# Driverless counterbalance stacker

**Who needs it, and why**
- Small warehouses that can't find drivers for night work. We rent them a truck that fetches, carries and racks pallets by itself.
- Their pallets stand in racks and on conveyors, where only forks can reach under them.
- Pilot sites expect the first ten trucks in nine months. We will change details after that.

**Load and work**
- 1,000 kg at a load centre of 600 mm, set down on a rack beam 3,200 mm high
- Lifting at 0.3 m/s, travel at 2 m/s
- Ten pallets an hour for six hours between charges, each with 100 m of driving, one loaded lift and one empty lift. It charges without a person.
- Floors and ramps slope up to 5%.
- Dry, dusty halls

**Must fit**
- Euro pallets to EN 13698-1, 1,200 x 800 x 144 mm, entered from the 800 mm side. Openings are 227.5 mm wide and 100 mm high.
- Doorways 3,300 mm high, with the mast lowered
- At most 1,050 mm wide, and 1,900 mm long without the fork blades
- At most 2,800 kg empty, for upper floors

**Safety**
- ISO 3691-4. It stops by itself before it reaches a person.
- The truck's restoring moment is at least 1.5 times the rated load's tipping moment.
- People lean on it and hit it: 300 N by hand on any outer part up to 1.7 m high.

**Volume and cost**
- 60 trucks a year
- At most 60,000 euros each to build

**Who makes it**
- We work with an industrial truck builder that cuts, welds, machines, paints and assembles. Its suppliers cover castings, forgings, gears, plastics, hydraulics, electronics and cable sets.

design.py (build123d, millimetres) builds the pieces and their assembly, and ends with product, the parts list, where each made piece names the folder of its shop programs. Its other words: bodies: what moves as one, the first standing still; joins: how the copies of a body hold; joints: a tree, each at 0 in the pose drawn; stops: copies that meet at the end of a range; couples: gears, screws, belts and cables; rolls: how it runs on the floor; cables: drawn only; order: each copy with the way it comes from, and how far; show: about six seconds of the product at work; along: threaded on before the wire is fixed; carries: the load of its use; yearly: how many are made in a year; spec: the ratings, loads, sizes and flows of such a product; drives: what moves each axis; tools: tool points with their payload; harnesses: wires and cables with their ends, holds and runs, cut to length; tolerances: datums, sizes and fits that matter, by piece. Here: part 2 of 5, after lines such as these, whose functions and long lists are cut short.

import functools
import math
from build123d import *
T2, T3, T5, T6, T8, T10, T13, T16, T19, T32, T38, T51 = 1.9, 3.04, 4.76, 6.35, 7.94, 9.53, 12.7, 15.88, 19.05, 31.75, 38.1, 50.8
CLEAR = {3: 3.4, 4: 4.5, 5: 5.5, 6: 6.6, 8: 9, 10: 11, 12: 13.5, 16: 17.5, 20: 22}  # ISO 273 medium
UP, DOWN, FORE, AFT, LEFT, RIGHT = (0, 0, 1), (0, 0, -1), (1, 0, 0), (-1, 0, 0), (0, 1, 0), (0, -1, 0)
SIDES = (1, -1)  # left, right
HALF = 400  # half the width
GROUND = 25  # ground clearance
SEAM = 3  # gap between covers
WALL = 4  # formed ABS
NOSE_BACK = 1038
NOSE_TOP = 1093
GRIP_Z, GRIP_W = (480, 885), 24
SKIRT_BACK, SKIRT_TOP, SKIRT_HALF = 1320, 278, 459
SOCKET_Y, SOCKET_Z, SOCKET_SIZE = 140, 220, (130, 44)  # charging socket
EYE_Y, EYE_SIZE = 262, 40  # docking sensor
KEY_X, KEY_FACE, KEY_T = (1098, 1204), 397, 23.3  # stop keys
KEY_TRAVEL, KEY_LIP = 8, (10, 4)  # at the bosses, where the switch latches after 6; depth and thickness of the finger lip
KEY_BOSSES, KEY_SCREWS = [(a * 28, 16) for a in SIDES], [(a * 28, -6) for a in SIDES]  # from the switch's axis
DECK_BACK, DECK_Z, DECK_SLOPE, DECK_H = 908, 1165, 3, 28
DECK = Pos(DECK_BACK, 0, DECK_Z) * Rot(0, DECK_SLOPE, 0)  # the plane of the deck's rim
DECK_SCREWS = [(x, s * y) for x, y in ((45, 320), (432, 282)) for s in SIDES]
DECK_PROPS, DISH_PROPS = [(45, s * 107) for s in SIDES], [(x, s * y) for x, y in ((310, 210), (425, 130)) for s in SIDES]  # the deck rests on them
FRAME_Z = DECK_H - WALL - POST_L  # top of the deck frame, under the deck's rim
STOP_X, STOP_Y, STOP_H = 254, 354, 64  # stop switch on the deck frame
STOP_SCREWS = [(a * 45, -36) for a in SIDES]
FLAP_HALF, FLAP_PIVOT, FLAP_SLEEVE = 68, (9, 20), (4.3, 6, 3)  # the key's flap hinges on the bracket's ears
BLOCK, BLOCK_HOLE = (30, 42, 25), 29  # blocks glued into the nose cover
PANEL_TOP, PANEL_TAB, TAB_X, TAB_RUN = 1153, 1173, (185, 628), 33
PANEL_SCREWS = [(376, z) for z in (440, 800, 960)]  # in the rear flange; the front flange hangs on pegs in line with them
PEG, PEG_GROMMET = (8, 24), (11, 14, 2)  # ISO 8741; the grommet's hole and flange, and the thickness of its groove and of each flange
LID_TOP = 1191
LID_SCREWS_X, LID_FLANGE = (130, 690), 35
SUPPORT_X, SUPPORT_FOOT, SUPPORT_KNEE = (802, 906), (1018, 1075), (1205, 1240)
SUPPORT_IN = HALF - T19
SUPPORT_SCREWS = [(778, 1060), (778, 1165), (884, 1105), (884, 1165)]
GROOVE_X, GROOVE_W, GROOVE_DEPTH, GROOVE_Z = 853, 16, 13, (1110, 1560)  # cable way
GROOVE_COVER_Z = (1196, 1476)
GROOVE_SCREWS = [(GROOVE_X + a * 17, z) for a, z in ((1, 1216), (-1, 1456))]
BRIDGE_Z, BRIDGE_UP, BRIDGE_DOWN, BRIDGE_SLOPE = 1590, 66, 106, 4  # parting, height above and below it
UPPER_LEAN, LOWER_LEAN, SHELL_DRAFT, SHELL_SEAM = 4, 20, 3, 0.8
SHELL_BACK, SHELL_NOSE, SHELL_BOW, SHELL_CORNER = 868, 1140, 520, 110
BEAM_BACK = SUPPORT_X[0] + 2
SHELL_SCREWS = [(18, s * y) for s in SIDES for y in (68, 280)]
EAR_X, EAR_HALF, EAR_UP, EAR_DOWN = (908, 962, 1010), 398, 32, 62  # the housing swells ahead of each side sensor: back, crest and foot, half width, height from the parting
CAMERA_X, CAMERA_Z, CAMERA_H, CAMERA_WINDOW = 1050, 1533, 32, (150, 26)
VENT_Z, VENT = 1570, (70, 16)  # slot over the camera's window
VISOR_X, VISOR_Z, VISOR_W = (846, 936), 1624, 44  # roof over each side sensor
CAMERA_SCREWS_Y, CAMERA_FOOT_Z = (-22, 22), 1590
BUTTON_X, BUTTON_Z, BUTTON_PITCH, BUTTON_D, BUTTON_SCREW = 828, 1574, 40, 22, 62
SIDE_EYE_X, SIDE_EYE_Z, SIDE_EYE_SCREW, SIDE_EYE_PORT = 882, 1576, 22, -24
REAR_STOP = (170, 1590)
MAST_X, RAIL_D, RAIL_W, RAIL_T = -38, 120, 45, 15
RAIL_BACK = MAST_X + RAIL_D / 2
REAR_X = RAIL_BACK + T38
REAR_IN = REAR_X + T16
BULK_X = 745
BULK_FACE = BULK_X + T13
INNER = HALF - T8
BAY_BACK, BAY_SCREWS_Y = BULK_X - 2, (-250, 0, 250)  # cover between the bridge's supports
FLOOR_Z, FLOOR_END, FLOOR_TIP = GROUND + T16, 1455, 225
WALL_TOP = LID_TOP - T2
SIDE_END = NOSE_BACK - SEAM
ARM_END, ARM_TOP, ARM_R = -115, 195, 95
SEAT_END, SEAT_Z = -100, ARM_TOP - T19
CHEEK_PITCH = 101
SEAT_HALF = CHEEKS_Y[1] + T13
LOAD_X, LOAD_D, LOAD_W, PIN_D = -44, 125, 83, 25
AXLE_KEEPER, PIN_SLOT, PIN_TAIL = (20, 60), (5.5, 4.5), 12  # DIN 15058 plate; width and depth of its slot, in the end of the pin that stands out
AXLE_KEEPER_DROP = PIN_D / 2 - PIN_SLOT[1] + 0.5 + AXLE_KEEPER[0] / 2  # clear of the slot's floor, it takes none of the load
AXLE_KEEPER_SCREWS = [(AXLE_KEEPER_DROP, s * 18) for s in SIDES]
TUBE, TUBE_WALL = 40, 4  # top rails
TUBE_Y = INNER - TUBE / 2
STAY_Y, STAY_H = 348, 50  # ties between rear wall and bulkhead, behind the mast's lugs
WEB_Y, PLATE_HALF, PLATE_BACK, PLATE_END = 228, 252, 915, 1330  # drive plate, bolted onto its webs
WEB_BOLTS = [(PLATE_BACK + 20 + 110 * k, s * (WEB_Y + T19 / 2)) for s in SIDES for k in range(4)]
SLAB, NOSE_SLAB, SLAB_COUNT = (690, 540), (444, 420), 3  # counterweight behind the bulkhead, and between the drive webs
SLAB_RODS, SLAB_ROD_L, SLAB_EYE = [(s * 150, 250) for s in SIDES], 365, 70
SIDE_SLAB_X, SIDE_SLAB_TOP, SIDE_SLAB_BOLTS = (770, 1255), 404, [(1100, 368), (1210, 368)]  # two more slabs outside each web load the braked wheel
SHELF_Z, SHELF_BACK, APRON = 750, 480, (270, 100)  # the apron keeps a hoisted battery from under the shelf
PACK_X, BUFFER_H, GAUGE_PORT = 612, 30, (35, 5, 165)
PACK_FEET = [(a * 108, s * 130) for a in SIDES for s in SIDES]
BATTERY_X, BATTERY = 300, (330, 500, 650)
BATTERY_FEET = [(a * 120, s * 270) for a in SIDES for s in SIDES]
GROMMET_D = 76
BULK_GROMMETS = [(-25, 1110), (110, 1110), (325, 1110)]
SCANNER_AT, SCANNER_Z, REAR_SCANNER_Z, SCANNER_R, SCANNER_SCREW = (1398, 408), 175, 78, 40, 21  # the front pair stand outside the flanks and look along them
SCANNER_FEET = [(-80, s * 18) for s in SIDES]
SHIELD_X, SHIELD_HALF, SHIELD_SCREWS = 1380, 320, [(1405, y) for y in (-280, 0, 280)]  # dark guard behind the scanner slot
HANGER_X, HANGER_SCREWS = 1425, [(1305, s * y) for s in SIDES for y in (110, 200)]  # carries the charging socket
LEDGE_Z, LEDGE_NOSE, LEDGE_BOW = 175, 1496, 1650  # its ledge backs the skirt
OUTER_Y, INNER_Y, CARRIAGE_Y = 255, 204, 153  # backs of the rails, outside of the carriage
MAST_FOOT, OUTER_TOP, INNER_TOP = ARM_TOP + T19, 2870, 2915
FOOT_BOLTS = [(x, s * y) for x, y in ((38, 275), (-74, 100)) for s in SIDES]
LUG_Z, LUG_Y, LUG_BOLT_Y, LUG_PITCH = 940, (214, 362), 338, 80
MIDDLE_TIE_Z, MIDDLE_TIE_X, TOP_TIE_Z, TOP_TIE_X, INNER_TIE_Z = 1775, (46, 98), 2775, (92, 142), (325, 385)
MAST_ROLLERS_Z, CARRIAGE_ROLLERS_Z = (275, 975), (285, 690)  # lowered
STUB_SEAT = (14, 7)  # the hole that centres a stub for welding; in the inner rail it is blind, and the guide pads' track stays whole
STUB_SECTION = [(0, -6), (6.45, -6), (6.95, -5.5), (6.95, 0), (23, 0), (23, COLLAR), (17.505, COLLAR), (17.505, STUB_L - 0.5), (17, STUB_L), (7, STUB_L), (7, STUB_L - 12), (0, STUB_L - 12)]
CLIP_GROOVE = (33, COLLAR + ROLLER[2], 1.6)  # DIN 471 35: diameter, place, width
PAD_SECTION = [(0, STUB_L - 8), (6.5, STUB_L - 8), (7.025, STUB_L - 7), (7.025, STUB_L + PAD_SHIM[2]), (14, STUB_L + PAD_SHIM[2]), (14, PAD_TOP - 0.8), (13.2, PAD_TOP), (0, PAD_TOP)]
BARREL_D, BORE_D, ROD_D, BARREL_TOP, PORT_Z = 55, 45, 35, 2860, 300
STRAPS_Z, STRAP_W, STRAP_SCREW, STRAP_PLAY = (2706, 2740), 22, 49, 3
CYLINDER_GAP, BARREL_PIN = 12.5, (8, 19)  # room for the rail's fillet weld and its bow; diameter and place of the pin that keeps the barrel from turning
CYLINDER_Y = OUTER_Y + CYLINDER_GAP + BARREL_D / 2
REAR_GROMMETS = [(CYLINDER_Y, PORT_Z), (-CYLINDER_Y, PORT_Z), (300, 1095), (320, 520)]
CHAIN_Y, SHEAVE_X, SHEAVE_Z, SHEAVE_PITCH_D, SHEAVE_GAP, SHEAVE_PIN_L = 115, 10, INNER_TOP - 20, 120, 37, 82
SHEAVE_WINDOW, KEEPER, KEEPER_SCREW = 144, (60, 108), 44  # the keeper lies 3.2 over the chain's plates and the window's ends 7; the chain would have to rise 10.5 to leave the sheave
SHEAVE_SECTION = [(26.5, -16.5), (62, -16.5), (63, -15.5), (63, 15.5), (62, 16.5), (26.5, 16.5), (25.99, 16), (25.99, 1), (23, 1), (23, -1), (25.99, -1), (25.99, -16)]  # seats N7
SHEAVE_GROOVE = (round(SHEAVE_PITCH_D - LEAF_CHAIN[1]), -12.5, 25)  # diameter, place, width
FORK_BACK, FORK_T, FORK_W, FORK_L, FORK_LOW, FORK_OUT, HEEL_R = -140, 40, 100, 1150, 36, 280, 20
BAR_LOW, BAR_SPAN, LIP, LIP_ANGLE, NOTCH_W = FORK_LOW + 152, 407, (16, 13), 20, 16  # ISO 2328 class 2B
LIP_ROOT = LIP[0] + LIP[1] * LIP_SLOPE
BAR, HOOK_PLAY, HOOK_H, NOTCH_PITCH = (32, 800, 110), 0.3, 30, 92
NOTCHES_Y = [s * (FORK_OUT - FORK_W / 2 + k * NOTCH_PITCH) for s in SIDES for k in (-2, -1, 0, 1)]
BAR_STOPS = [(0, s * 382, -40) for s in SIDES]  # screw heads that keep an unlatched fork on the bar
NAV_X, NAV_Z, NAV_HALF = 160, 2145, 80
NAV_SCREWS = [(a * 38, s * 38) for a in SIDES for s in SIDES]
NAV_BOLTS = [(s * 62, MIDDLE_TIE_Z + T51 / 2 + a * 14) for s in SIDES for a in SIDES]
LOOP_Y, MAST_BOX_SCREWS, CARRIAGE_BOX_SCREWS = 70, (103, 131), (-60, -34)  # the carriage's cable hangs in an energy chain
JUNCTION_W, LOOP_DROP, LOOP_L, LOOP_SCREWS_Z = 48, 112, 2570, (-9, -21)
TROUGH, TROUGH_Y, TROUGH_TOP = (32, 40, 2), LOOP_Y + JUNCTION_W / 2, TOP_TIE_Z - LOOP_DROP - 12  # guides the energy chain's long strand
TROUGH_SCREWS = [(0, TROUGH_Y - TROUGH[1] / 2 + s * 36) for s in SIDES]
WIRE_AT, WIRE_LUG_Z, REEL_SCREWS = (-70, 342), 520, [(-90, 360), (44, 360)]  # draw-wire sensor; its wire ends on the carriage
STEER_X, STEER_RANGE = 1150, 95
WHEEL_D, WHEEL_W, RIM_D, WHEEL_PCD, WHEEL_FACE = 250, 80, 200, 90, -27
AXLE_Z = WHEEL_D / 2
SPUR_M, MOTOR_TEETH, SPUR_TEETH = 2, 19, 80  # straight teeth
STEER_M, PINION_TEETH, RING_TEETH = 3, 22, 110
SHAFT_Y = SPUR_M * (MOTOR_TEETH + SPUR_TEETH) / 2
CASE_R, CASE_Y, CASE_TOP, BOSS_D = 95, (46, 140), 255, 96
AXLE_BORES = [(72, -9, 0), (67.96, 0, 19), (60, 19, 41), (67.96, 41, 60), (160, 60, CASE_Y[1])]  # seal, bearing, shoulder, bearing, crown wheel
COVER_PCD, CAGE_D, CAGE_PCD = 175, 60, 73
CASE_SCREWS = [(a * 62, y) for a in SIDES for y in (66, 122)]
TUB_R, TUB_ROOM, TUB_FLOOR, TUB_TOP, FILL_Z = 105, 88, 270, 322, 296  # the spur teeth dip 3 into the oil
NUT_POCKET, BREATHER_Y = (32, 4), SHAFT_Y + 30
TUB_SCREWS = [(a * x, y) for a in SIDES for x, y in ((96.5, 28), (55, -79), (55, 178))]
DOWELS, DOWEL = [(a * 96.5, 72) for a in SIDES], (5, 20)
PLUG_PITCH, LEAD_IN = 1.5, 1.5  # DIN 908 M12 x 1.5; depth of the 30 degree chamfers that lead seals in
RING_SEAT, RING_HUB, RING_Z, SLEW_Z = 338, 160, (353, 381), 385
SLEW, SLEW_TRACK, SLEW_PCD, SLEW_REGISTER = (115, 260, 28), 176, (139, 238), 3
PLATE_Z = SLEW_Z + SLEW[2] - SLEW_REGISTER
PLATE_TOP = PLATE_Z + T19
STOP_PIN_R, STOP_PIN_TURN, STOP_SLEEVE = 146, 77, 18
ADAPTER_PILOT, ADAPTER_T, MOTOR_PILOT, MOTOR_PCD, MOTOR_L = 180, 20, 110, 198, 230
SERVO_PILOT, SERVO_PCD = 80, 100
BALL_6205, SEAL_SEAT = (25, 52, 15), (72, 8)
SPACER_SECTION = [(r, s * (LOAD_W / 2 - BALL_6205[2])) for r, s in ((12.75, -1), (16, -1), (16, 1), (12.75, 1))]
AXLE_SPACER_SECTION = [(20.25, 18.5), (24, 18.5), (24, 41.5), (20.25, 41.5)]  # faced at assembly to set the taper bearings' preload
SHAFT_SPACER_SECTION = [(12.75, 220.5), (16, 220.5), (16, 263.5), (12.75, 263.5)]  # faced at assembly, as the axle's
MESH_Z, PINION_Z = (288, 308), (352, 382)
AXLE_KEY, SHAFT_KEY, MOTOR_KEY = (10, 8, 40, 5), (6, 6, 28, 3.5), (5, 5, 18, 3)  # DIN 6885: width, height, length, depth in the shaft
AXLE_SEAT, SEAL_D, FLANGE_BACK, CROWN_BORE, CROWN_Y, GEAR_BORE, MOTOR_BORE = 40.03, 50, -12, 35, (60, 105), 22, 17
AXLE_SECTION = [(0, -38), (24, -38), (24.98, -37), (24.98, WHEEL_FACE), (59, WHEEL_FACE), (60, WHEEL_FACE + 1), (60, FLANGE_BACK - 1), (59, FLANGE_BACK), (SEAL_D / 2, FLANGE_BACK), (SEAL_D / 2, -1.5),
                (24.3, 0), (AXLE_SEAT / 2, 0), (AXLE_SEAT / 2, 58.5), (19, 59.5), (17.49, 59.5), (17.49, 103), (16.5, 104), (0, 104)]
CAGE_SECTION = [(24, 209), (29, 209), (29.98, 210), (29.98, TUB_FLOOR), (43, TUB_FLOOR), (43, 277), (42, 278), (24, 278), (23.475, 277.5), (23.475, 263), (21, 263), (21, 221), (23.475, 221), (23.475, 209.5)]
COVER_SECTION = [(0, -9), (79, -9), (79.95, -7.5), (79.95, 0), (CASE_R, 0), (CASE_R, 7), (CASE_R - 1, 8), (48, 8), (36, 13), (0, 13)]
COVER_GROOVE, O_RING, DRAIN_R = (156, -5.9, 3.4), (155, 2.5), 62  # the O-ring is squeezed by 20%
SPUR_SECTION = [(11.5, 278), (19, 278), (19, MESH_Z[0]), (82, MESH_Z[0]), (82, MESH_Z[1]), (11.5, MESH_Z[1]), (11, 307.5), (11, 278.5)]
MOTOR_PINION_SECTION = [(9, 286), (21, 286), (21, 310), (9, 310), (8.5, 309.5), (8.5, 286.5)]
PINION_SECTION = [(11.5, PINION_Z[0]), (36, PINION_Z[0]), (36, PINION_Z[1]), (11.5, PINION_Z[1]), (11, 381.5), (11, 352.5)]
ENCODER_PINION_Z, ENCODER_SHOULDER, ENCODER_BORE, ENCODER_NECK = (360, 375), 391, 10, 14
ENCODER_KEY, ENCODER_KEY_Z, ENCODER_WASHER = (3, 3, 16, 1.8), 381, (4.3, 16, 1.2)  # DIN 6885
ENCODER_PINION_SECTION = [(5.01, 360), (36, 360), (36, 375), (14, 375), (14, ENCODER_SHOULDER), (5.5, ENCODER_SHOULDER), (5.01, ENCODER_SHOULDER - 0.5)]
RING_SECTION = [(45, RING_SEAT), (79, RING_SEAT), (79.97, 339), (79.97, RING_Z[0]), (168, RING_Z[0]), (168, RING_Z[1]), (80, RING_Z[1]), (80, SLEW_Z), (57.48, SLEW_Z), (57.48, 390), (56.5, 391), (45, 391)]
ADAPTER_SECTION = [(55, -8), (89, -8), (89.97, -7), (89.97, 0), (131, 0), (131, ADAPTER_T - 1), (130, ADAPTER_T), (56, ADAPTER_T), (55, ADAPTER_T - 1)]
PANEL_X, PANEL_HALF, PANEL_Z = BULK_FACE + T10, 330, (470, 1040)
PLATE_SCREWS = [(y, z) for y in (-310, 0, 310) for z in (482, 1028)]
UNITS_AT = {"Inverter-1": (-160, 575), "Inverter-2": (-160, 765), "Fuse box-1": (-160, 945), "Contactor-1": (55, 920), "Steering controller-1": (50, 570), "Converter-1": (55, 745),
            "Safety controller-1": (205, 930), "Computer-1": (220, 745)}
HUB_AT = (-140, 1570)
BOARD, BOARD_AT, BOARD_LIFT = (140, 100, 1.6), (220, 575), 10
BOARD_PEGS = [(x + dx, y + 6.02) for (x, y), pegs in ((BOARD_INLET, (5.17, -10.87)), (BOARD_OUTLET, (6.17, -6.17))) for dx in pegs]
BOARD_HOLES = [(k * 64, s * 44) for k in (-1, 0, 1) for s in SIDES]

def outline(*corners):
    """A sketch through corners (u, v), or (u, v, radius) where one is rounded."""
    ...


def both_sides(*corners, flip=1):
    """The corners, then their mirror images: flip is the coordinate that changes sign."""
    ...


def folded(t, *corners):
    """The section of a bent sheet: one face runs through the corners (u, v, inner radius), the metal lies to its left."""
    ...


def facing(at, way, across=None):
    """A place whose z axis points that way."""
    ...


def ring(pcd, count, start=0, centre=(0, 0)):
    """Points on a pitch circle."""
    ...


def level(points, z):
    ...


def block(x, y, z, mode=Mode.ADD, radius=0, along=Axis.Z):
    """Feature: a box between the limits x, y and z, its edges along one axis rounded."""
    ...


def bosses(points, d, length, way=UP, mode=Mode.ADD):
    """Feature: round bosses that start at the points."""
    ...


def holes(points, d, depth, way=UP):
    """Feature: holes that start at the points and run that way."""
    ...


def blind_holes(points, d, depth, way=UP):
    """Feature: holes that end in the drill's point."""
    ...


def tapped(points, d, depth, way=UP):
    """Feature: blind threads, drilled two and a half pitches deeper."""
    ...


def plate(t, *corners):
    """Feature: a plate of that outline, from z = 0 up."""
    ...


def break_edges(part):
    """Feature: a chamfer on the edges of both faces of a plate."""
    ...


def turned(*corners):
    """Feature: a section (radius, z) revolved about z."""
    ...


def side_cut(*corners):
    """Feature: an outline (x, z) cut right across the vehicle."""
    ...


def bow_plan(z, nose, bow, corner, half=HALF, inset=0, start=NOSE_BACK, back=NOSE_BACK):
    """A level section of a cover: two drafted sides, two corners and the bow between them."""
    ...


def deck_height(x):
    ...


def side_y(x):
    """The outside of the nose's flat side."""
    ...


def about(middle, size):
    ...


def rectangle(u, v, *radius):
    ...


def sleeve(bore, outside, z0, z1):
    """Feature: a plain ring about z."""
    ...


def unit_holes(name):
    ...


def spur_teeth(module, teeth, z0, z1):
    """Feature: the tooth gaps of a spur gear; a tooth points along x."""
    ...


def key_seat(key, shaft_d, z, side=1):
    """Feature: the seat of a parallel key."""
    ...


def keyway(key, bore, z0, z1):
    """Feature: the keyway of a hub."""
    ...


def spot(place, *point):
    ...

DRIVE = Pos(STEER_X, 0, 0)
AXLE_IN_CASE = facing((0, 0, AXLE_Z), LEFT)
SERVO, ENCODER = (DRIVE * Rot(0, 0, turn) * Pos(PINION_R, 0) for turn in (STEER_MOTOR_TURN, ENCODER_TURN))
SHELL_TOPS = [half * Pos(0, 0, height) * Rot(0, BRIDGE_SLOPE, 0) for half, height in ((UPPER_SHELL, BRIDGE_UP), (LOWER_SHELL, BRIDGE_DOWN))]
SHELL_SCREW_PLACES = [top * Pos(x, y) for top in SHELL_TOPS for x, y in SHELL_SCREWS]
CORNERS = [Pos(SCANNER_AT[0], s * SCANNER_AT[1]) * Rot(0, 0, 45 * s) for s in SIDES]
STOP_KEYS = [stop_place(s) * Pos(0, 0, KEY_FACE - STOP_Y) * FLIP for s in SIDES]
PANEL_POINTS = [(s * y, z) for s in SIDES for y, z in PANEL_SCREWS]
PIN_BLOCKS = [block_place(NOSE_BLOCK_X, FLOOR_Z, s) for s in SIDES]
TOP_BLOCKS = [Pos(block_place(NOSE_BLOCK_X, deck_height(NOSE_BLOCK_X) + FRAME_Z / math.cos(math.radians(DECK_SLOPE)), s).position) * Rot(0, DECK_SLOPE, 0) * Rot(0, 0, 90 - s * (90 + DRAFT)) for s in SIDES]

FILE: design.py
def stop_key(side):
    """The red key on its flap, which forks behind the switch's mushroom; a finger under the lip at its front end pulls both out again. Its face lies on z = 0."""
    (x0, x1), low, place = KEY_X, NOSE_TOP + SEAM, STOP_KEYS[side < 0].inverse()
    corners = [(*spot(place, x, 0, z)[:2], radius) for x, z, radius in ((x0, low, 35), (x1, low, 6), (x1, deck_height(x1) - SEAM, 6), (x0, deck_height(x0) - SEAM, 6))]
    with BuildPart() as key:
        plate(KEY_T, *corners)
        chamfer(key.edges().group_by(Axis.Z)[0], 2)
        block(about(0, 42), (-60, 21), (KEY_FACE - STOP_Y - 39, KEY_T), Mode.SUBTRACT, 20)  # room for the mushroom
        block(about(corners[1][0], 2 * KEY_LIP[0]), (-40, 40), (KEY_LIP[1], KEY_T), Mode.SUBTRACT)
        holes(level(KEY_SCREWS, KEY_T), 3.4, 12, DOWN)
        bosses(level(KEY_BOSSES, KEY_T), 10, KEY_FACE - KEY_T - STOP_Y - KEY_TRAVEL)  # a blow ends on the bracket
    return key.part


def make_left_stop_key():
    return stop_key(1)


def make_right_stop_key():
    return stop_key(-1)


def make_stop_bracket():
    y, z = FLAP_PIVOT
    with BuildPart() as bracket:
        extrude(Plane.YZ * folded(T3, (-52, 0), (0, 0, 3), (0, STOP_H + 24)), FLAP_HALF - 12, both=True)
        extrude(Pos(0, 0, z) * folded(T3, (-FLAP_HALF, y + 6), (-FLAP_HALF, -T3, 3), (FLAP_HALF, -T3, 3), (FLAP_HALF, y + 6)), 6, both=True)
        holes([(0, 0, STOP_H)], 22.3, T3, RIGHT)  # IEC 60947-5-1
        holes(level(STOP_SCREWS, 0), CLEAR[6], T3)
        holes([(-FLAP_HALF, y, z)], 4, 2 * FLAP_HALF, FORE)
    return bracket.part


def make_stop_flap():
    """It swings 8 degrees about an axis under the key's whole length, so that a blow anywhere presses the switch squarely; the swing is no joint here."""
    half, face = FLAP_HALF + 0.5 + T2, KEY_FACE - STOP_Y - KEY_T
    with BuildPart() as flap:
        extrude(Pos(0, 0, FLAP_PIVOT[1] - 10) * folded(T2, (half, 0), (half, face, 2), (-half, face, 2), (-half, 0)), 82, dir=UP)
        block(about(0, 32), (0, face), (-20, STOP_H + 16), Mode.SUBTRACT, 15, Axis.Y)
        holes([(-half, *FLAP_PIVOT)], FLAP_SLEEVE[1] + 0.2, 2 * half, FORE)
        for points, d in ((KEY_BOSSES, 10.6), (KEY_SCREWS, CLEAR[4])):
            holes([(x, face, STOP_H + z) for x, z in points], d, T2, RIGHT)
    return flap.part


def tab_line(lift=0):
    """The seam between side panel and lid."""
    return [(x, z + lift) for x, z in ((0, PANEL_TOP), (TAB_X[0], PANEL_TOP), (TAB_X[0] + TAB_RUN, PANEL_TAB), (TAB_X[1] - TAB_RUN, PANEL_TAB), (TAB_X[1], PANEL_TOP), (1000, PANEL_TOP))]


@functools.cache
def make_left_panel():
    """With its three screws out, beside the mast, its rear edge swings clear and it slides aft off the bulkhead's pegs; no other cover comes off for it."""
    edge, front = HALF - 34, BULK_X - PEG_GROMMET[2]
    with BuildPart() as panel:
        extrude(Pos(0, 0, ARM_TOP + 1) * folded(T2, (front, edge), (front, HALF, 2), (REAR_X - T2, HALF, 2), (REAR_X - T2, edge)), 1000, dir=UP)
        side_cut(*tab_line(), (1000, 1300), (0, 1300))
        side_cut(*rectangle((front - 8, 800), (WALL_TOP - TUBE - 6, 1300)))  # clears the top rail
        holes([(REAR_X, *p) for p in PANEL_SCREWS], CLEAR[6], T2, AFT)
        holes([(front, *p) for p in PANEL_SCREWS], PEG_GROMMET[0], T2, AFT)
    return panel.part


def make_right_panel():
    with BuildPart() as panel:
        mirror(make_left_panel(), Plane.XZ)
    return panel.part


def make_lid():
    with BuildPart() as lid:
        extrude(Plane.YZ.offset(REAR_X - T2) * folded(T2, (HALF, PANEL_TOP), (HALF, LID_TOP, 2), (-HALF, LID_TOP, 2), (-HALF, PANEL_TOP)), BULK_FACE - REAR_X, dir=FORE)
        side_cut(*tab_line(2), (1000, 1000), (0, 1000))
        block((BAY_BACK - 6, DECK_BACK), about(0, 2 * SUPPORT_IN), (WALL_TOP, LID_TOP), Mode.SUBTRACT)
        extrude(Plane.XZ * folded(T2, (BAY_BACK - 1, LID_TOP - LID_FLANGE), (BAY_BACK - 1, LID_TOP, 2), (BAY_BACK - 20, LID_TOP)), INNER - TUBE - 8, both=True)
        holes([(x, s * TUBE_Y, WALL_TOP) for x in LID_SCREWS_X for s in SIDES], CLEAR[4], T2)
    return lid.part


def make_bay_cover():
    with BuildPart() as cover:
        extrude(Plane.XZ * folded(T2, (DECK_BACK - 1, T2 - LID_FLANGE), (DECK_BACK - 1, T2, 2), (BAY_BACK, T2)), SUPPORT_IN - 1, both=True)
        holes([(BULK_X + T13 / 2, y, 0) for y in BAY_SCREWS_Y], CLEAR[5], T2)
    return cover.part


# ---- Sensor bridge

def shell_ears(height, inset):
    """The swellings on both sides of the bridge housing, drafted like its walls."""
    back, crest, foot = (x - SHELL_BACK for x in EAR_X)
    plan = outline(*both_sides((back, EAR_HALF, 14), (crest, EAR_HALF, 25), (foot, EAR_HALF - 80, 25)))
    with BuildPart() as ears:
        loft([Pos(0, 0, z) * Face(plan.wire().offset_2d(-inset - z * math.tan(math.radians(SHELL_DRAFT)))) for z in (-30, height - inset)], ruled=True)
        fillet(ears.edges().group_by(Axis.Z)[-1], 9 - inset)
    return ears.part


@functools.cache
def shell_body(height, chin, ear, inset=0, below=0, back=0):
    """Half of the bridge housing, from its parting up. chin: the angle at which its front leans back. ear: the height of the swellings on its sides."""
    slope, lean = math.tan(math.radians(chin)), math.tan(math.radians(SHELL_DRAFT))
    with BuildPart() as body:
        loft([bow_plan(z, SHELL_NOSE - SHELL_BACK - z * (slope - lean) - inset * (math.hypot(1, slope) - 1), SHELL_BOW + 4 * z * (slope - lean), SHELL_CORNER, SUPPORT_IN - 1, inset + z * lean, 0, back)
              for z in (-30, height + 30)], ruled=True)
        split(bisect_by=Plane(Pos(0, 0, height - inset) * Rot(0, BRIDGE_SLOPE, 0)), keep=Keep.BOTTOM)
        fillet(body.faces().sort_by(Axis.Z)[-1].edges().sort_by(Axis.X)[1:], 20 - inset)
        add(shell_ears(ear, inset))
        fillet(body.edges(Select.NEW).filter_by(lambda e: e.bounding_box().max.Z > -29), 5 + inset)
        split(bisect_by=Plane.XY.offset(-below))
    return body.part


def shell_screws(height):
    return [Pos(0, 0, height) * Rot(0, BRIDGE_SLOPE, 0) * Pos(x, y) for x, y in SHELL_SCREWS]


def shell(height, chin, ear):
    with BuildPart() as half:
        add(shell_body(height, chin, ear))
        add(shell_body(height, chin, ear, WALL, 5, -10), mode=Mode.SUBTRACT)
        split(bisect_by=Plane.XY.offset(SHELL_SEAM / 2))
        with Locations(*shell_screws(height)):
            Hole(CLEAR[5] / 2, 10)
    return half.part


def make_upper_shell():
    return shell(BRIDGE_UP, UPPER_LEAN, EAR_UP)


def chin_windows():
    """The camera's window and the slot over it."""
    front = lambda drop: Pos(SHELL_NOSE - SHELL_BACK - drop * math.tan(math.radians(LOWER_LEAN)), 0, drop)
    return [front(BRIDGE_Z - z) * (Plane.YZ * outline(*rectangle(about(0, w), about(0, h), radius))) for z, (w, h), radius in ((CAMERA_Z, CAMERA_WINDOW, 10), (VENT_Z, VENT, 7.5))]


def make_lower_shell():
    with BuildPart() as half:
        add(shell(BRIDGE_DOWN, LOWER_LEAN, EAR_DOWN))
        for window in chin_windows():
            extrude(window, 30, both=True, mode=Mode.SUBTRACT)
    return half.part


def beam_height(x, side):
    """The outside of the beam's upper (1) or lower (-1) flange."""
    return BRIDGE_Z + side * ((BRIDGE_UP if side > 0 else BRIDGE_DOWN) - WALL - (x - SHELL_BACK) * math.tan(math.radians(BRIDGE_SLOPE)))


@functools.cache
def make_right_support():
    """Its inner face lies on z = 0."""
    back, front = SUPPORT_X
    with BuildPart() as support:
        plate(T19, (BULK_FACE, SUPPORT_FOOT[0]), (front, SUPPORT_FOOT[1], 50), (front, beam_height(front, 1) + 3, 6), (back, beam_height(back, 1) + 3, 10), (back, SUPPORT_KNEE[1], 30), (BULK_FACE, SUPPORT_KNEE[0], 15))
        break_edges(support)
        block(about(GROOVE_X, GROOVE_W), GROOVE_Z, (0, GROOVE_DEPTH), Mode.SUBTRACT, 7)
        holes([(BUTTON_X, BUTTON_Z + k * BUTTON_PITCH, 0) for k in (-1, 0, 1)], BUTTON_D + 0.5, T19)
        holes([(SIDE_EYE_X + SIDE_EYE_PORT, SIDE_EYE_Z, 0)], CLEAR[16], T19)
        tapped(level(SUPPORT_SCREWS, 0), 8, 12.5)
        tapped(level(GROOVE_SCREWS, 0) + [(BUTTON_X, BUTTON_Z + s * BUTTON_SCREW, 0) for s in SIDES], 4, 8)
        tapped([(SIDE_EYE_X, SIDE_EYE_Z + s * SIDE_EYE_SCREW, T19) for s in SIDES], 4, 10, DOWN)
    return support.part


def make_left_support():
    with BuildPart() as support:
        mirror(make_right_support(), Plane.XY)
    return support.part


def make_sensor_visor():
    half = (VISOR_X[1] - VISOR_X[0]) / 2
    with BuildPart() as visor:
        plate(T6, *both_sides((half, 0), (half, VISOR_W, 15), flip=0))
    return visor.part


def make_groove_cover():
    with BuildPart() as cover:
        plate(T2, *rectangle(about(GROOVE_X, 50), GROOVE_COVER_Z, 3))
        holes(level(GROOVE_SCREWS, 0), CLEAR[4], T2)
    return cover.part


def make_bridge_beam():
    front = SUPPORT_X[1] - 2
    with BuildPart() as beam:
        extrude(Plane.XZ * folded(T5, (front, beam_height(front, 1)), (BEAM_BACK, beam_height(BEAM_BACK, 1), 6), (BEAM_BACK, beam_height(BEAM_BACK, -1), 6), (front, beam_height(front, -1))), SUPPORT_IN, both=True)
        with Locations(*[top * Pos(28, s * SUPPORT_IN) for top in SHELL_TOPS for s in SIDES]):  # room for the shells' round edges
            Box(60, 64, 30, mode=Mode.SUBTRACT)
        with Locations(*[SHELL_TOPS[1] * Pos(0, s * SUPPORT_IN) for s in SIDES]):  # opens the cable ways
            Box(60, 64, 30, mode=Mode.SUBTRACT)
        with Locations(*SHELL_SCREW_PLACES):
            Hole(4 / 2, 12)
        holes([(BEAM_BACK, y, CAMERA_FOOT_Z) for y in CAMERA_SCREWS_Y] + [(BEAM_BACK, HUB_AT[0] + u, HUB_AT[1] + v) for u, v in unit_holes("Bridge hub")], 4, T5, FORE)
        holes([(BEAM_BACK, *REAR_STOP)], 22.3, T5, FORE)
    return beam.part


def make_camera_bracket():
    x, z = BEAM_BACK + T5, CAMERA_Z + CAMERA_H / 2
    with BuildPart() as bracket:
        extrude(Plane.XZ * folded(T5, (x, CAMERA_FOOT_Z + 15), (x, z, 6), (CAMERA_X + 40, z)), 35, both=True)
        holes([(x, y, CAMERA_FOOT_Z) for y in CAMERA_SCREWS_Y], CLEAR[4], T5, FORE)
        holes([(CAMERA_X + 22, y, z) for y in CAMERA_SCREWS_Y], CLEAR[5], T5)
    return bracket.part


# ---- Frame

def make_floor_plate():
    ear = SKIRT_BACK + 12
    with BuildPart() as floor:
        plate(T16, *both_sides((REAR_X, INNER), (NOSE_BACK, INNER), (ear, side_y(ear) - T8), (ear, SKIRT_HALF - 10), (FLOOR_END - 32, SKIRT_HALF - 13, 45), (FLOOR_END, FLOOR_TIP)))
        holes([(STEER_X, 0, 0)], 2 * (SHAFT_Y + TUB_R) + 22, T16)
        break_edges(floor)
        holes([(BATTERY_X + x, y, 0) for x, y in BATTERY_FEET], 10, T16)
        holes([spot(p, x, y, 0) for p in CORNERS for x, y in SCANNER_FEET] + level([spot(p, 0, -BLOCK_HOLE, 0)[:2] for p in PIN_BLOCKS] + SHIELD_SCREWS, 0), 6, T16)
    return floor.part


def make_rear_wall():
    with BuildPart() as wall:
        plate(T16, *rectangle((-INNER, INNER), (FLOOR_Z, WALL_TOP)))
        holes(level(REAR_GROMMETS, 0), GROMMET_D, T16)
        holes([(s * LUG_BOLT_Y, z, 0) for s in SIDES for z in about(LUG_Z, LUG_PITCH)], 16, T16)
        holes(level(PANEL_POINTS, 0), 6, T16)
        holes([(0, REAR_SCANNER_Z, 0)], 20.5, T16)
        holes([(s * SCANNER_SCREW, REAR_SCANNER_Z, 0) for s in SIDES], CLEAR[5], T16)
    return wall.part


def make_bulkhead():
    with BuildPart() as wall:
        plate(T13, *rectangle((-INNER, INNER), (FLOOR_Z, WALL_TOP)))
        holes(level(BULK_GROMMETS, 0), GROMMET_D, T13)
        holes(level(SLAB_RODS, 0), CLEAR[20], T13)
        holes(level(PLATE_SCREWS, 0), 8, T13)
        tapped([(y, WALL_TOP, T13 / 2) for y in BAY_SCREWS_Y], 5, 11, RIGHT)
        holes(level(PANEL_POINTS, 0), PEG[0], T13)
    return wall.part


def make_arm_plate():
    with BuildPart() as arm:
        plate(T13, (ARM_END, GROUND + 15, 10), (LOAD_X + 20, GROUND + 8), (LOAD_X + 35, GROUND), (BULK_X, GROUND), (BULK_X, ARM_TOP), (ARM_END, ARM_TOP, ARM_R))
        break_edges(arm)
        holes([(LOAD_X, LOAD_D / 2, 0)], PIN_D, T13)
    return arm.part


def make_wheel_cheek():
    with BuildPart() as cheek:
        plate(T13, (SEAT_END, GROUND, 25), (REAR_X, GROUND), (REAR_X, SEAT_Z), (SEAT_END, SEAT_Z))
        holes([(LOAD_X, LOAD_D / 2, 0)], PIN_D, T13)
    return cheek.part


def make_keeper_cheek():
    with BuildPart() as cheek:
        add(make_wheel_cheek())
        holes([(LOAD_X + x, LOAD_D / 2 - drop, 0) for drop, x in AXLE_KEEPER_SCREWS], 8, T13)
    return cheek.part


def make_arm_hood():
    with BuildPart() as hood:
        extrude(folded(T5, (REAR_X, ARM_TOP), (ARM_END, ARM_TOP, ARM_R - T5), (ARM_END, ARM_TOP - ARM_R - 12)), INNER - SEAT_HALF, dir=UP)
    return hood.part


def make_mast_seat():
    with BuildPart() as seat:
        plate(T19, *rectangle((SEAT_END, REAR_X), (-SEAT_HALF, SEAT_HALF)))
        break_edges(seat)
        holes(level(FOOT_BOLTS, 0), 16, T19)
    return seat.part


def make_side_plate():
    edge = SUPPORT_X[1] + 2
    with BuildPart() as side:
        plate(T8, (BULK_X, GROUND), (SIDE_END, GROUND), (SIDE_END, deck_height(SIDE_END) - 1), (edge, deck_height(edge) - 1), (edge, SUPPORT_FOOT[1] - 1.5, 52), (BULK_FACE - 1, SUPPORT_FOOT[0] - 2.5),
              (BULK_FACE - 1, PANEL_TOP), (BULK_X, PANEL_TOP))
        break_edges(side)
    return side.part


def make_grip_liner():
    """The dark strip behind the nose cover's grip."""
    with BuildPart() as liner:
        plate(T3, *rectangle((SIDE_END - 30, NOSE_BACK + 70), (GRIP_Z[0] - 15, GRIP_Z[1] + 15), 5))
    return liner.part


def make_top_rail():
    with BuildPart() as rail:
        block((REAR_IN, BULK_X), about(0, TUBE), about(0, TUBE), radius=6, along=Axis.X)
        block((REAR_IN, BULK_X), about(0, TUBE - 2 * TUBE_WALL), about(0, TUBE - 2 * TUBE_WALL), Mode.SUBTRACT, 6 - TUBE_WALL, Axis.X)
        holes([(x, 0, 0) for x in LID_SCREWS_X], 4, TUBE)
    return rail.part


def make_side_stay():
    with BuildPart() as stay:
        plate(T13, *rectangle((REAR_IN, BULK_X), about(LUG_Z, STAY_H)))
    return stay.part


def make_drive_web():
    """The pair is welded in with a flat jig bolted to their top edges."""
    with BuildPart() as web:
        plate(T19, (BULK_FACE, FLOOR_Z), (930, FLOOR_Z), (1010, 280, 60), (PLATE_END - 10, PLATE_Z - 50), (PLATE_END - 10, PLATE_Z), (BULK_FACE, PLATE_Z))
        tapped([(x, PLATE_Z, T19 / 2) for x, y in WEB_BOLTS if y > 0], 10, 24, RIGHT)
        holes(level(SIDE_SLAB_BOLTS, 0), 12, T19)
    return web.part


def make_drive_plate():
    """No weld warps its seats. The whole drive is built on it at the bench, and goes in from the nose."""
    with BuildPart() as part:
        plate(T19, *both_sides((PLATE_BACK, PLATE_HALF, 8), (PLATE_END, PLATE_HALF, 8)))
        holes([(STEER_X, 0, 0)], ADAPTER_PILOT, T19)
        holes([(STEER_X, 0, 0)], SLEW[1], SLEW_REGISTER)
        holes([p.position for p in (SERVO, ENCODER)], SERVO_PILOT, T19)
        holes([spot(p, x, y, 0) for p in (SERVO, ENCODER) for x, y in ring(SERVO_PCD, 4, 45)], 8, T19)
        holes(level(ring(SLEW_PCD[1], 6, 0, (STEER_X, 0)) + WEB_BOLTS, 0), CLEAR[10], T19)
        holes([spot(DRIVE * Rot(0, 0, s * STOP_PIN_TURN), STOP_PIN_R, 0, 0) for s in SIDES], 10, T19)
        holes(level(HANGER_SCREWS, 0), 6, T19)
    return part.part


def make_pump_shelf():
    with BuildPart() as shelf:
        plate(T10, *both_sides((BULK_X, 200), (SHELF_BACK, 155, 15)))
        holes([(PACK_X + x, y, 0) for x, y in PACK_FEET], 8, T10)
    return shelf.part


def make_shelf_apron():
    with BuildPart() as apron:
        plate(T6, *both_sides((APRON[0] / 2, SHELF_Z), (APRON[0] / 2, SHELF_Z - APRON[1], 15), flip=0))
    return apron.part


def make_bridge_gusset():
    with BuildPart() as gusset:
        plate(T10, (BULK_FACE, 1000), (SUPPORT_X[1] - 4, 1080, 10), (SUPPORT_X[1] - 4, WALL_TOP, 5), (BULK_FACE, WALL_TOP))
        block(about(GROOVE_X, 20), (GROOVE_Z[0] - 25, WALL_TOP + 20), (0, T10), Mode.SUBTRACT, 8)
        holes(level(SUPPORT_SCREWS, 0), CLEAR[8], T10)
    return gusset.part


def make_deck_frame():
    with BuildPart() as frame:
        plate(T6, *both_sides((10, INNER), (125, INNER), (135, 378), (340, 370, 100), (468, 296, 60), (530, 120, 100)))
        extrude(outline(*both_sides((70, 270, 40), (280, 270, 40), (280, 180, 20), (400, 180, 40))), T6, dir=UP, mode=Mode.SUBTRACT)
        holes(level(DECK_SCREWS + DECK_PROPS + DISH_PROPS, 0) + [(STOP_X + x, s * (STOP_Y + y), 0) for s in SIDES for x, y in STOP_SCREWS], 6, T6)
        holes([spot(DECK.inverse() * p, 0, -BLOCK_HOLE, -FRAME_Z) for p in TOP_BLOCKS], 6, T6)
    return frame.part


def cross_slab(width, height):
    with BuildPart() as slab:
        plate(T51, *rectangle(about(0, width), (FLOOR_Z, FLOOR_Z + height), 20))
        holes([(0, FLOOR_Z + height - 90, 0)], SLAB_EYE, T51)  # lifting eye
        holes(level(SLAB_RODS, 0), CLEAR[20], T51)
    return slab.part


def make_counterweight():
    return cross_slab(*SLAB)


def make_nose_weight():
    return cross_slab(*NOSE_SLAB)


def make_side_weight():
    with BuildPart() as slab:
        plate(T51, *rectangle(SIDE_SLAB_X, (FLOOR_Z, SIDE_SLAB_TOP), 20))
        holes([(sum(SIDE_SLAB_X) / 2, SIDE_SLAB_TOP - 90, 0)], SLAB_EYE, T51)  # lifting eye
        holes(level(SIDE_SLAB_BOLTS, 0), CLEAR[12], T51)
    return slab.part


def pin_slot():
    """The floor of the keeper's slot."""
    return Plane.YZ.offset(PIN_D / 2 - PIN_SLOT[1]) * outline(*rectangle(about(0, PIN_D + 12), about(PIN_TAIL - T5 / 2, PIN_SLOT[0])))


def pin(length):
    with BuildPart() as part:
        bosses([(0, 0, 0)], PIN_D, length)
        chamfer(part.edges().filter_by(GeomType.CIRCLE), 1)
        extrude(pin_slot(), PIN_SLOT[1], dir=FORE, mode=Mode.SUBTRACT)
    return part.part


def make_load_axle():
    return pin(PIN_TAIL + 2 * CHEEK_PITCH + 14)


def make_axle_keeper():
    """It lies in the slot of a load axle or sheave pin, which can then neither walk nor turn."""
    with BuildPart() as keeper:
        plate(T5, *rectangle(about(AXLE_KEEPER_DROP, AXLE_KEEPER[0]), about(0, AXLE_KEEPER[1]), 3))
        holes(level(AXLE_KEEPER_SCREWS, 0), CLEAR[8], T5)
    return keeper.part


def make_wheel_spacer():
    with BuildPart() as spacer:
        turned(*SPACER_SECTION)
    return spacer.part


def make_scanner_bracket():
    with BuildPart() as bracket:
        extrude(Plane.XZ * folded(T5, (-95, FLOOR_Z), (-SCANNER_R, FLOOR_Z, 5), (-SCANNER_R, SCANNER_Z + 22)), SCANNER_SCREW + 8, both=True)
        holes(level(SCANNER_FEET, FLOOR_Z), CLEAR[6], T5)
        holes([(-SCANNER_R, s * SCANNER_SCREW, SCANNER_Z) for s in SIDES], CLEAR[5], T5, AFT)
        holes([(-SCANNER_R, 0, SCANNER_Z)], 20.5, T5, AFT)
    return bracket.part


def make_gear_guard():
    with BuildPart() as guard:
        extrude(Plane.XZ * folded(T2, (SHIELD_X, PLATE_Z), (SHIELD_X, FLOOR_Z, 2), (SHIELD_X + 40, FLOOR_Z)), SHIELD_HALF, both=True)
        holes(level(SHIELD_SCREWS, FLOOR_Z), CLEAR[6], T2)
    return guard.part


def hanger_screws():
    return [(HANGER_X - T6, y + s * pitch, SOCKET_Z) for y, pitch in ((SOCKET_Y, 40), (EYE_Y, 10)) for s in SIDES]


def make_socket_hanger():
    x, half, left = HANGER_X - T6, EYE_Y - 25, EYE_Y + 23
    with BuildPart() as hanger:
        extrude(Plane.XZ.offset(half) * folded(T6, (PLATE_END - 40, PLATE_TOP), (x, PLATE_TOP, 8), (x, LEDGE_Z, 8), (LEDGE_NOSE + 10, LEDGE_Z)), half + left, dir=LEFT)
        bosses([(LEDGE_NOSE - LEDGE_BOW, 0, 0)], 2 * LEDGE_BOW, 500, mode=Mode.INTERSECT)
        block((x, LEDGE_NOSE), (half, left), (LEDGE_Z, SOCKET_Z - 9), Mode.SUBTRACT)  # clears the scanner
        holes(level(HANGER_SCREWS, PLATE_TOP), CLEAR[6], T6)
        holes(hanger_screws(), CLEAR[5], T6, FORE)
    return hanger.part


def make_electrics_plate():
    with BuildPart() as part:
        plate(T10, *rectangle((-PANEL_HALF, PANEL_HALF), PANEL_Z, 8))
        holes(level(PLATE_SCREWS, 0), CLEAR[8], T10)
        holes([(y + u, z + v, 0) for name, (y, z) in UNITS_AT.items() for u, v in unit_holes(name[:-2])], 5, T10)
        holes([(BOARD_AT[0] + u, BOARD_AT[1] + v, 0) for u, v in BOARD_HOLES], 3, T10)
    return part.part


def make_supply_board():
    with BuildPart() as board:
        plate(BOARD[2], *rectangle(about(0, BOARD[0]), about(0, BOARD[1])))
        holes(level(BOARD_HOLES, 0), 3.2, BOARD[2])
        holes(level(BOARD_PEGS, 0), 3, BOARD[2])
    return board.part

# ---- Drive unit, oil-filled; the case's flat joints and the screws through them are closed with anaerobic sealant

def seal_lead_in(mouth, d, way):
    """Feature: the chamfer at the mouth of a seal's bore."""
    with Locations(facing(mouth, way)):
        Cone(d / 2 + LEAD_IN * math.tan(math.radians(30)), d / 2, LEAD_IN, align=(Align.CENTER, Align.CENTER, Align.MIN), mode=Mode.SUBTRACT)


def lower_case_outline():
    with BuildSketch(Plane.XZ.offset(-CASE_Y[0])) as sketch:
        with Locations((0, AXLE_Z)):
            Circle(CASE_R)
            Rectangle(2 * CASE_R, CASE_TOP - AXLE_Z, align=(Align.CENTER, Align.MIN))
    return sketch.sketch


def make_lower_case():
    with BuildPart() as case:
        extrude(lower_case_outline(), CASE_Y[1] - CASE_Y[0], dir=LEFT)
        bosses([(0, AXLE_BORES[0][1], AXLE_Z)], BOSS_D, CASE_Y[0] - AXLE_BORES[0][1], LEFT)
        for d, y0, y1 in AXLE_BORES:
            holes([(0, y0, AXLE_Z)], d, y1 - y0, LEFT)
        for d, y, way in ((AXLE_BORES[0][0], AXLE_BORES[0][1], LEFT), (AXLE_BORES[-1][0], CASE_Y[1], RIGHT)):
            seal_lead_in((0, y, AXLE_Z), d, way)
        holes([(0, SHAFT_Y, AXLE_Z)], CAGE_D, CASE_TOP - AXLE_Z)
        tapped(level(CASE_SCREWS, CASE_TOP), 10, 23, DOWN)
        tapped([spot(AXLE_IN_CASE, x, y, CASE_Y[1]) for x, y in ring(COVER_PCD, 6)], 6, 14, RIGHT)
    return case.part


def tub_outline(radius):
    with BuildSketch() as sketch:
        with Locations((0, SHAFT_Y / 2)):
            SlotCenterToCenter(SHAFT_Y, 2 * radius, rotation=90)
    return sketch.sketch


def make_upper_case():
    with BuildPart() as case:
        extrude(Pos(0, 0, CASE_TOP) * tub_outline(TUB_R), TUB_TOP - CASE_TOP, dir=UP)
        extrude(Pos(0, 0, TUB_FLOOR) * tub_outline(TUB_ROOM), TUB_TOP - TUB_FLOOR, dir=UP, mode=Mode.SUBTRACT)
        floor = TUB_FLOOR - CASE_TOP
        holes([(0, SHAFT_Y, CASE_TOP)], CAGE_D, floor)
        holes([(0, 0, TUB_FLOOR)], *NUT_POCKET, DOWN)  # room for the motor shaft's end
        holes(level(ring(CAGE_PCD, 4, 45, (0, SHAFT_Y)), CASE_TOP), 6, floor)
        holes(level(CASE_SCREWS, CASE_TOP), CLEAR[10], floor)
        holes(level(TUB_SCREWS, CASE_TOP), CLEAR[8], TUB_TOP - CASE_TOP)
        holes(level(DOWELS, TUB_TOP), DOWEL[0], DOWEL[1] / 2 + 1, DOWN)
        holes([(TUB_ROOM, SHAFT_Y / 2, FILL_Z)], 12, TUB_R - TUB_ROOM, FORE)  # oil filler
    return case.part


def make_case_lid():
    with BuildPart() as lid:
        extrude(Pos(0, 0, TUB_TOP) * tub_outline(TUB_R), T19, dir=UP)
        holes([(0, 0, RING_SEAT)], RING_HUB, T19)
        holes([(0, 0, RING_SEAT)], *SEAL_SEAT, DOWN)
        holes([(0, 0, TUB_TOP)], SEAL_D + 4, T19)
        seal_lead_in((0, 0, RING_SEAT), SEAL_SEAT[0], DOWN)
        holes([(0, BREATHER_Y, TUB_TOP)], 12, T19)
        holes(level(TUB_SCREWS, TUB_TOP), 8, T19)
        holes(level(DOWELS, TUB_TOP), DOWEL[0], T19)
        holes(level(ring(SLEW_PCD[0], 8, 22.5), TUB_TOP), CLEAR[8], T19)
    return lid.part


def groove(d, z, width):
    """Feature: a turned groove."""
    revolve(Plane.XZ * outline(*rectangle((d / 2, d), (z, z + width))), Axis.Z, mode=Mode.SUBTRACT)


def make_case_cover():
    with BuildPart() as cover:
        turned(*COVER_SECTION)
        groove(*COVER_GROOVE)
        holes(level(ring(COVER_PCD, 6), 0), CLEAR[6], 8)
        holes([(0, DRAIN_R, -9)], 12, 17)  # oil drain
    return cover.part


def make_bearing_cage():
    with BuildPart() as cage:
        turned(*CAGE_SECTION)
        holes(level(ring(CAGE_PCD, 4, 45), TUB_FLOOR), CLEAR[6], 8)
    return cage.part


def make_drive_axle():
    with BuildPart() as axle:
        turned(*AXLE_SECTION)
        for side in SIDES:
            key_seat(AXLE_KEY, CROWN_BORE, sum(CROWN_Y) / 2, side)
        holes(level(ring(WHEEL_PCD, 5), WHEEL_FACE), 12, FLANGE_BACK - WHEEL_FACE)
        tapped([(0, 0, CROWN_Y[1] - 1)], 12, 26, DOWN)
    return axle.part


def make_axle_spacer():
    with BuildPart() as spacer:
        turned(*AXLE_SPACER_SECTION)
    return spacer.part


def make_shaft_spacer():
    with BuildPart() as spacer:
        turned(*SHAFT_SPACER_SECTION)
    return spacer.part


def make_axle_washer():
    with BuildPart() as washer:
        sleeve(CLEAR[12], 50, 0, T6)
    return washer.part


def make_spur_wheel():
    with BuildPart() as gear:
        turned(*SPUR_SECTION)
        spur_teeth(SPUR_M, SPUR_TEETH, *MESH_Z)
        keyway(SHAFT_KEY, GEAR_BORE, TUB_FLOOR, TUB_TOP)
    return gear.part


def make_motor_pinion():
    with BuildPart() as gear:
        turned(*MOTOR_PINION_SECTION)
        spur_teeth(SPUR_M, MOTOR_TEETH, TUB_FLOOR, TUB_TOP)
        keyway(MOTOR_KEY, MOTOR_BORE, TUB_FLOOR, TUB_TOP)
    return gear.part


def make_ring_gear():
    with BuildPart() as gear:
        turned(*RING_SECTION)
        holes(level(ring(SLEW_PCD[0], 8, 22.5), RING_SEAT), CLEAR[8], SLEW_Z - RING_SEAT)
        holes([(-STOP_PIN_R, 0, RING_Z[0])], 10, RING_Z[1] - RING_Z[0])
        spur_teeth(STEER_M, RING_TEETH, *RING_Z)
    return gear.part


def make_steering_pinion():
    with BuildPart() as gear:
        turned(*PINION_SECTION)
        spur_teeth(STEER_M, PINION_TEETH, *PINION_Z)
        keyway(SHAFT_KEY, GEAR_BORE, *PINION_Z)
    return gear.part


def make_encoder_pinion():
    with BuildPart() as gear:
        turned(*ENCODER_PINION_SECTION)
        spur_teeth(STEER_M, PINION_TEETH, *ENCODER_PINION_Z)
        keyway(ENCODER_KEY, ENCODER_BORE, ENCODER_PINION_Z[0], ENCODER_SHOULDER)
    return gear.part


def make_adapter_ring():
    with BuildPart() as adapter:
        turned(*ADAPTER_SECTION)
        holes(level(ring(SLEW_PCD[1], 6), 0), CLEAR[10], ADAPTER_T)
        holes(level(ring(MOTOR_PCD, 4, 45), 0), 8, ADAPTER_T)
    return adapter.part


# ---- Mast and carriage

def channel(width, height, wall, z0, z1):
    """Feature: an upright channel, its back on y = 0 and its flanges toward +y."""
    block(about(0, width), (0, height), (z0, z1))
    block(about(0, width - 2 * wall), (wall, height), (z0, z1), Mode.SUBTRACT)


def make_outer_rail():
    with BuildPart() as rail:
        channel(RAIL_D, RAIL_W, RAIL_T, MAST_FOOT, OUTER_TOP)
        tapped([(a * STRAP_SCREW, 0, z) for a in SIDES for z in STRAPS_Z], 6, 12, LEFT)
    return rail.part


def make_inner_rail():
    with BuildPart() as rail:
        channel(RAIL_D, RAIL_W, RAIL_T, MAST_FOOT, INNER_TOP)
        blind_holes([(0, 0, z) for z in MAST_ROLLERS_Z], *STUB_SEAT, LEFT)
    return rail.part


def make_mast_foot():
    with BuildPart() as foot:
        plate(T19, *rectangle((SEAT_END - 4, REAR_X - 3), (-CYLINDER_Y - 40, HALF - 5), 6))
        break_edges(foot)
        holes(level(FOOT_BOLTS, 0), CLEAR[16], T19)
        holes([(MAST_X, s * CYLINDER_Y, 0) for s in SIDES], 20.5, T19)
        holes([(MAST_X - BARREL_PIN[1], s * CYLINDER_Y, 0) for s in SIDES], CLEAR[BARREL_PIN[0]], T19)
        holes(level(REEL_SCREWS + TROUGH_SCREWS, 0), 6, T19)
    return foot.part


def make_mast_lug():
    with BuildPart() as lug:
        plate(T38, *rectangle(LUG_Y, about(0, 125), 8))
        holes([(LUG_BOLT_Y, z, 0) for z in about(0, LUG_PITCH)], CLEAR[16], T38)
    return lug.part


def tie_bow(inside, outside):
    """Feature: a bow that joins the outer rails behind the inner mast."""
    toe = OUTER_Y - RAIL_W
    plate(T51, *both_sides((inside, toe, 15), (RAIL_BACK, toe), (RAIL_BACK, OUTER_Y), (outside, OUTER_Y, 60)))


def make_middle_tie():
    with BuildPart() as tie:
        tie_bow(*MIDDLE_TIE_X)
        break_edges(tie)
        holes([(SHEAVE_X + SHEAVE_PITCH_D / 2, s * CHAIN_Y, 0) for s in SIDES], CLEAR[16], T51)
        tapped([(MIDDLE_TIE_X[1], y, z - MIDDLE_TIE_Z) for y, z in NAV_BOLTS], 8, 15, AFT)
    return tie.part


def make_top_tie():
    with BuildPart() as tie:
        tie_bow(*TOP_TIE_X)
        break_edges(tie)
        tapped([(x, LOOP_Y, 0) for x in MAST_BOX_SCREWS], 4, 12)
    return tie.part


def make_inner_tie():
    with BuildPart() as tie:
        plate(T19, *rectangle(about(0, 2 * INNER_Y - 16), INNER_TIE_Z, 3))
        break_edges(tie)
    return tie.part


def make_head_plate():
    with BuildPart() as head:
        plate(T51, *both_sides((-110, 230, 20), (-90, 355, 20), (5, 355, 30), (150, 190, 60)))
        for s in SIDES:
            block(about(SHEAVE_X, SHEAVE_WINDOW), about(s * CHAIN_Y, SHEAVE_GAP + 2 * T16), (0, T51), Mode.SUBTRACT, 4)
        break_edges(head)
        holes([(MAST_X, s * CYLINDER_Y, 0) for s in SIDES], CLEAR[12], T51)
        tapped([(SHEAVE_X, s * CHAIN_Y + a * KEEPER_SCREW, T51) for s in SIDES for a in SIDES], 6, 14, DOWN)
    return head.part


def make_chain_keeper():
    with BuildPart() as keeper:
        plate(T6, *rectangle(about(0, KEEPER[0]), about(0, KEEPER[1]), 8))
        holes([(0, s * KEEPER_SCREW, 0) for s in SIDES], CLEAR[6], T6)
    return keeper.part


def make_chain_trough():
    with BuildPart() as trough:
        channel(*TROUGH, MAST_FOOT + T5, TROUGH_TOP)
    return trough.part


def make_trough_foot():
    with BuildPart() as foot:
        plate(T5, *rectangle(about(0, TROUGH[0] + 12), about(TROUGH_Y - TROUGH[1] / 2, 92), 5))
        holes(level(TROUGH_SCREWS, 0), CLEAR[6], T5)
    return foot.part


def make_trough_strap():
    with BuildPart() as strap:
        plate(T3, *rectangle(about(0, TROUGH[0] - 8), (TROUGH_TOP - 40, TOP_TIE_Z), 3))
        holes([(0, TOP_TIE_Z + z, 0) for z in LOOP_SCREWS_Z], CLEAR[4], T3)
    return strap.part


def make_sheave_lug():
    with BuildPart() as lug:
        plate(T16, *both_sides((35, INNER_TOP + T51 - 8 - SHEAVE_Z), (35, -35, 8), flip=0))
        holes([(0, 0, 0)], PIN_D, T16)
    return lug.part


def make_keeper_lug():
    with BuildPart() as lug:
        add(make_sheave_lug())
        holes([(x, -drop, 0) for drop, x in AXLE_KEEPER_SCREWS], 8, T16)
    return lug.part


def make_sheave():
    with BuildPart() as sheave:
        turned(*SHEAVE_SECTION)
        groove(*SHEAVE_GROOVE)
    return sheave.part


def make_sheave_pin():
    return pin(SHEAVE_PIN_L)


def make_roller_stub():
    with BuildPart() as stub:
        turned(*STUB_SECTION)
        groove(*CLIP_GROOVE)
    return stub.part


def make_guide_pad():
    with BuildPart() as pad:
        turned(*PAD_SECTION)
    return pad.part


def make_cylinder_pad():
    """It lies under a pair of straps and closes their guide on the rail's side."""
    with BuildPart() as pad:
        plate(T10, *rectangle(about(MAST_X, RAIL_D - 2), (STRAPS_Z[0] - 14, STRAPS_Z[1] + 14), 3))
        holes([(MAST_X + a * STRAP_SCREW, z, 0) for a in SIDES for z in STRAPS_Z], CLEAR[6], T10)
    return pad.part


def make_cylinder_strap():
    """A loose guide: the barrel's top follows its rod 3 each way, so that the rollers guide the inner mast, and not the gland."""
    r, y, end = BARREL_D / 2 + STRAP_PLAY, CYLINDER_Y - OUTER_Y - T10, RAIL_D / 2 - 1
    with BuildPart() as strap:
        with BuildSketch():
            with Locations((0, y)):
                Circle(r + T3)
                Circle(r, mode=Mode.SUBTRACT)
                Rectangle(RAIL_D, RAIL_D, align=(Align.CENTER, Align.MAX), mode=Mode.SUBTRACT)
        extrude(amount=STRAP_W / 2, both=True)
        extrude(folded(T3, (-end, 0), (-r, 0, 4), (-r, y)), STRAP_W / 2, both=True)
        extrude(folded(T3, (r, y), (r, 0, 4), (end, 0)), STRAP_W / 2, both=True)
        holes([(a * STRAP_SCREW, 0, 0) for a in SIDES], CLEAR[6], T3, LEFT)
    return strap.part


def make_navigation_bracket():
    x, low = MIDDLE_TIE_X[1], MIDDLE_TIE_Z
    with BuildPart() as bracket:
        extrude(Pos(0, 0, low) * folded(T5, (x + 125, NAV_HALF), (x, NAV_HALF, 6), (x, -NAV_HALF, 6), (x + 125, -NAV_HALF)), NAV_Z - low, dir=UP)
        side_cut((x + 55, low - 10), (x + 55, NAV_Z - 110, 20), (x + 135, NAV_Z - 35), (x + 135, low - 10))
        holes([(x, *p) for p in NAV_BOLTS], CLEAR[8], T5, FORE)
    return bracket.part


def make_navigation_shelf():
    with BuildPart() as shelf:
        plate(T5, *rectangle((MIDDLE_TIE_X[1] + T5 - NAV_X, 62), about(0, 2 * (NAV_HALF - T5)), 8))
        holes(level(NAV_SCREWS, 0), CLEAR[5], T5)
    return shelf.part


def make_carriage_plate():
    x, top = FORK_BACK + BAR[0], CARRIAGE_ROLLERS_Z[1] + 45
    with BuildPart() as side:
        plate(T19, (x, MAST_FOOT + 14), (MAST_X + 45, MAST_FOOT + 14, 25), (MAST_X + 45, top, 35), (MAST_X - 40, top, 35), (x, BAR_LOW + BAR_SPAN - LIP[1]))
        break_edges(side)
        holes([(MAST_X, z, 0) for z in CARRIAGE_ROLLERS_Z], STUB_SEAT[0], T19)
    return side.part


def make_lower_fork_bar():
    """The lip's top lies on z = 0, the face that the forks bear on on x = 0."""
    with BuildPart() as bar:
        extrude(Plane.XZ * outline((0, 0), (0, -BAR[2]), (BAR[0], -BAR[2]), (BAR[0], -LIP[1]), (LIP_ROOT, -LIP[1]), (LIP[0], 0)), BAR[1] / 2, both=True)
    return bar.part


def make_fork_bar():
    """The upper bar: the lower one's section, with the notches that the forks latch in."""
    with BuildPart() as bar:
        add(make_lower_fork_bar())
        for y in NOTCHES_Y:
            block((0, BAR[0]), about(y, NOTCH_W), (-LIP[1], 0), Mode.SUBTRACT)
        holes(BAR_STOPS, 12, BAR[0], FORE)
    return bar.part


def make_anchor_bar():
    with BuildPart() as bar:
        plate(T32, *rectangle((-85, -TROUGH[0] / 2 - 10), about(0, 2 * (CARRIAGE_Y - T19))))
        holes([(SHEAVE_X - SHEAVE_PITCH_D / 2, s * CHAIN_Y, 0) for s in SIDES], CLEAR[16], T32)
        tapped([(x, -LOOP_Y, 0) for x in CARRIAGE_BOX_SCREWS], 4, 12)
    return bar.part


def make_wire_lug():
    with BuildPart() as lug:
        plate(T13, *both_sides((FORK_BACK + BAR[0] - WIRE_AT[0], 13), (13, 13, 8)))
        holes([(0, 0, 0)], 6, T13)
    return lug.part
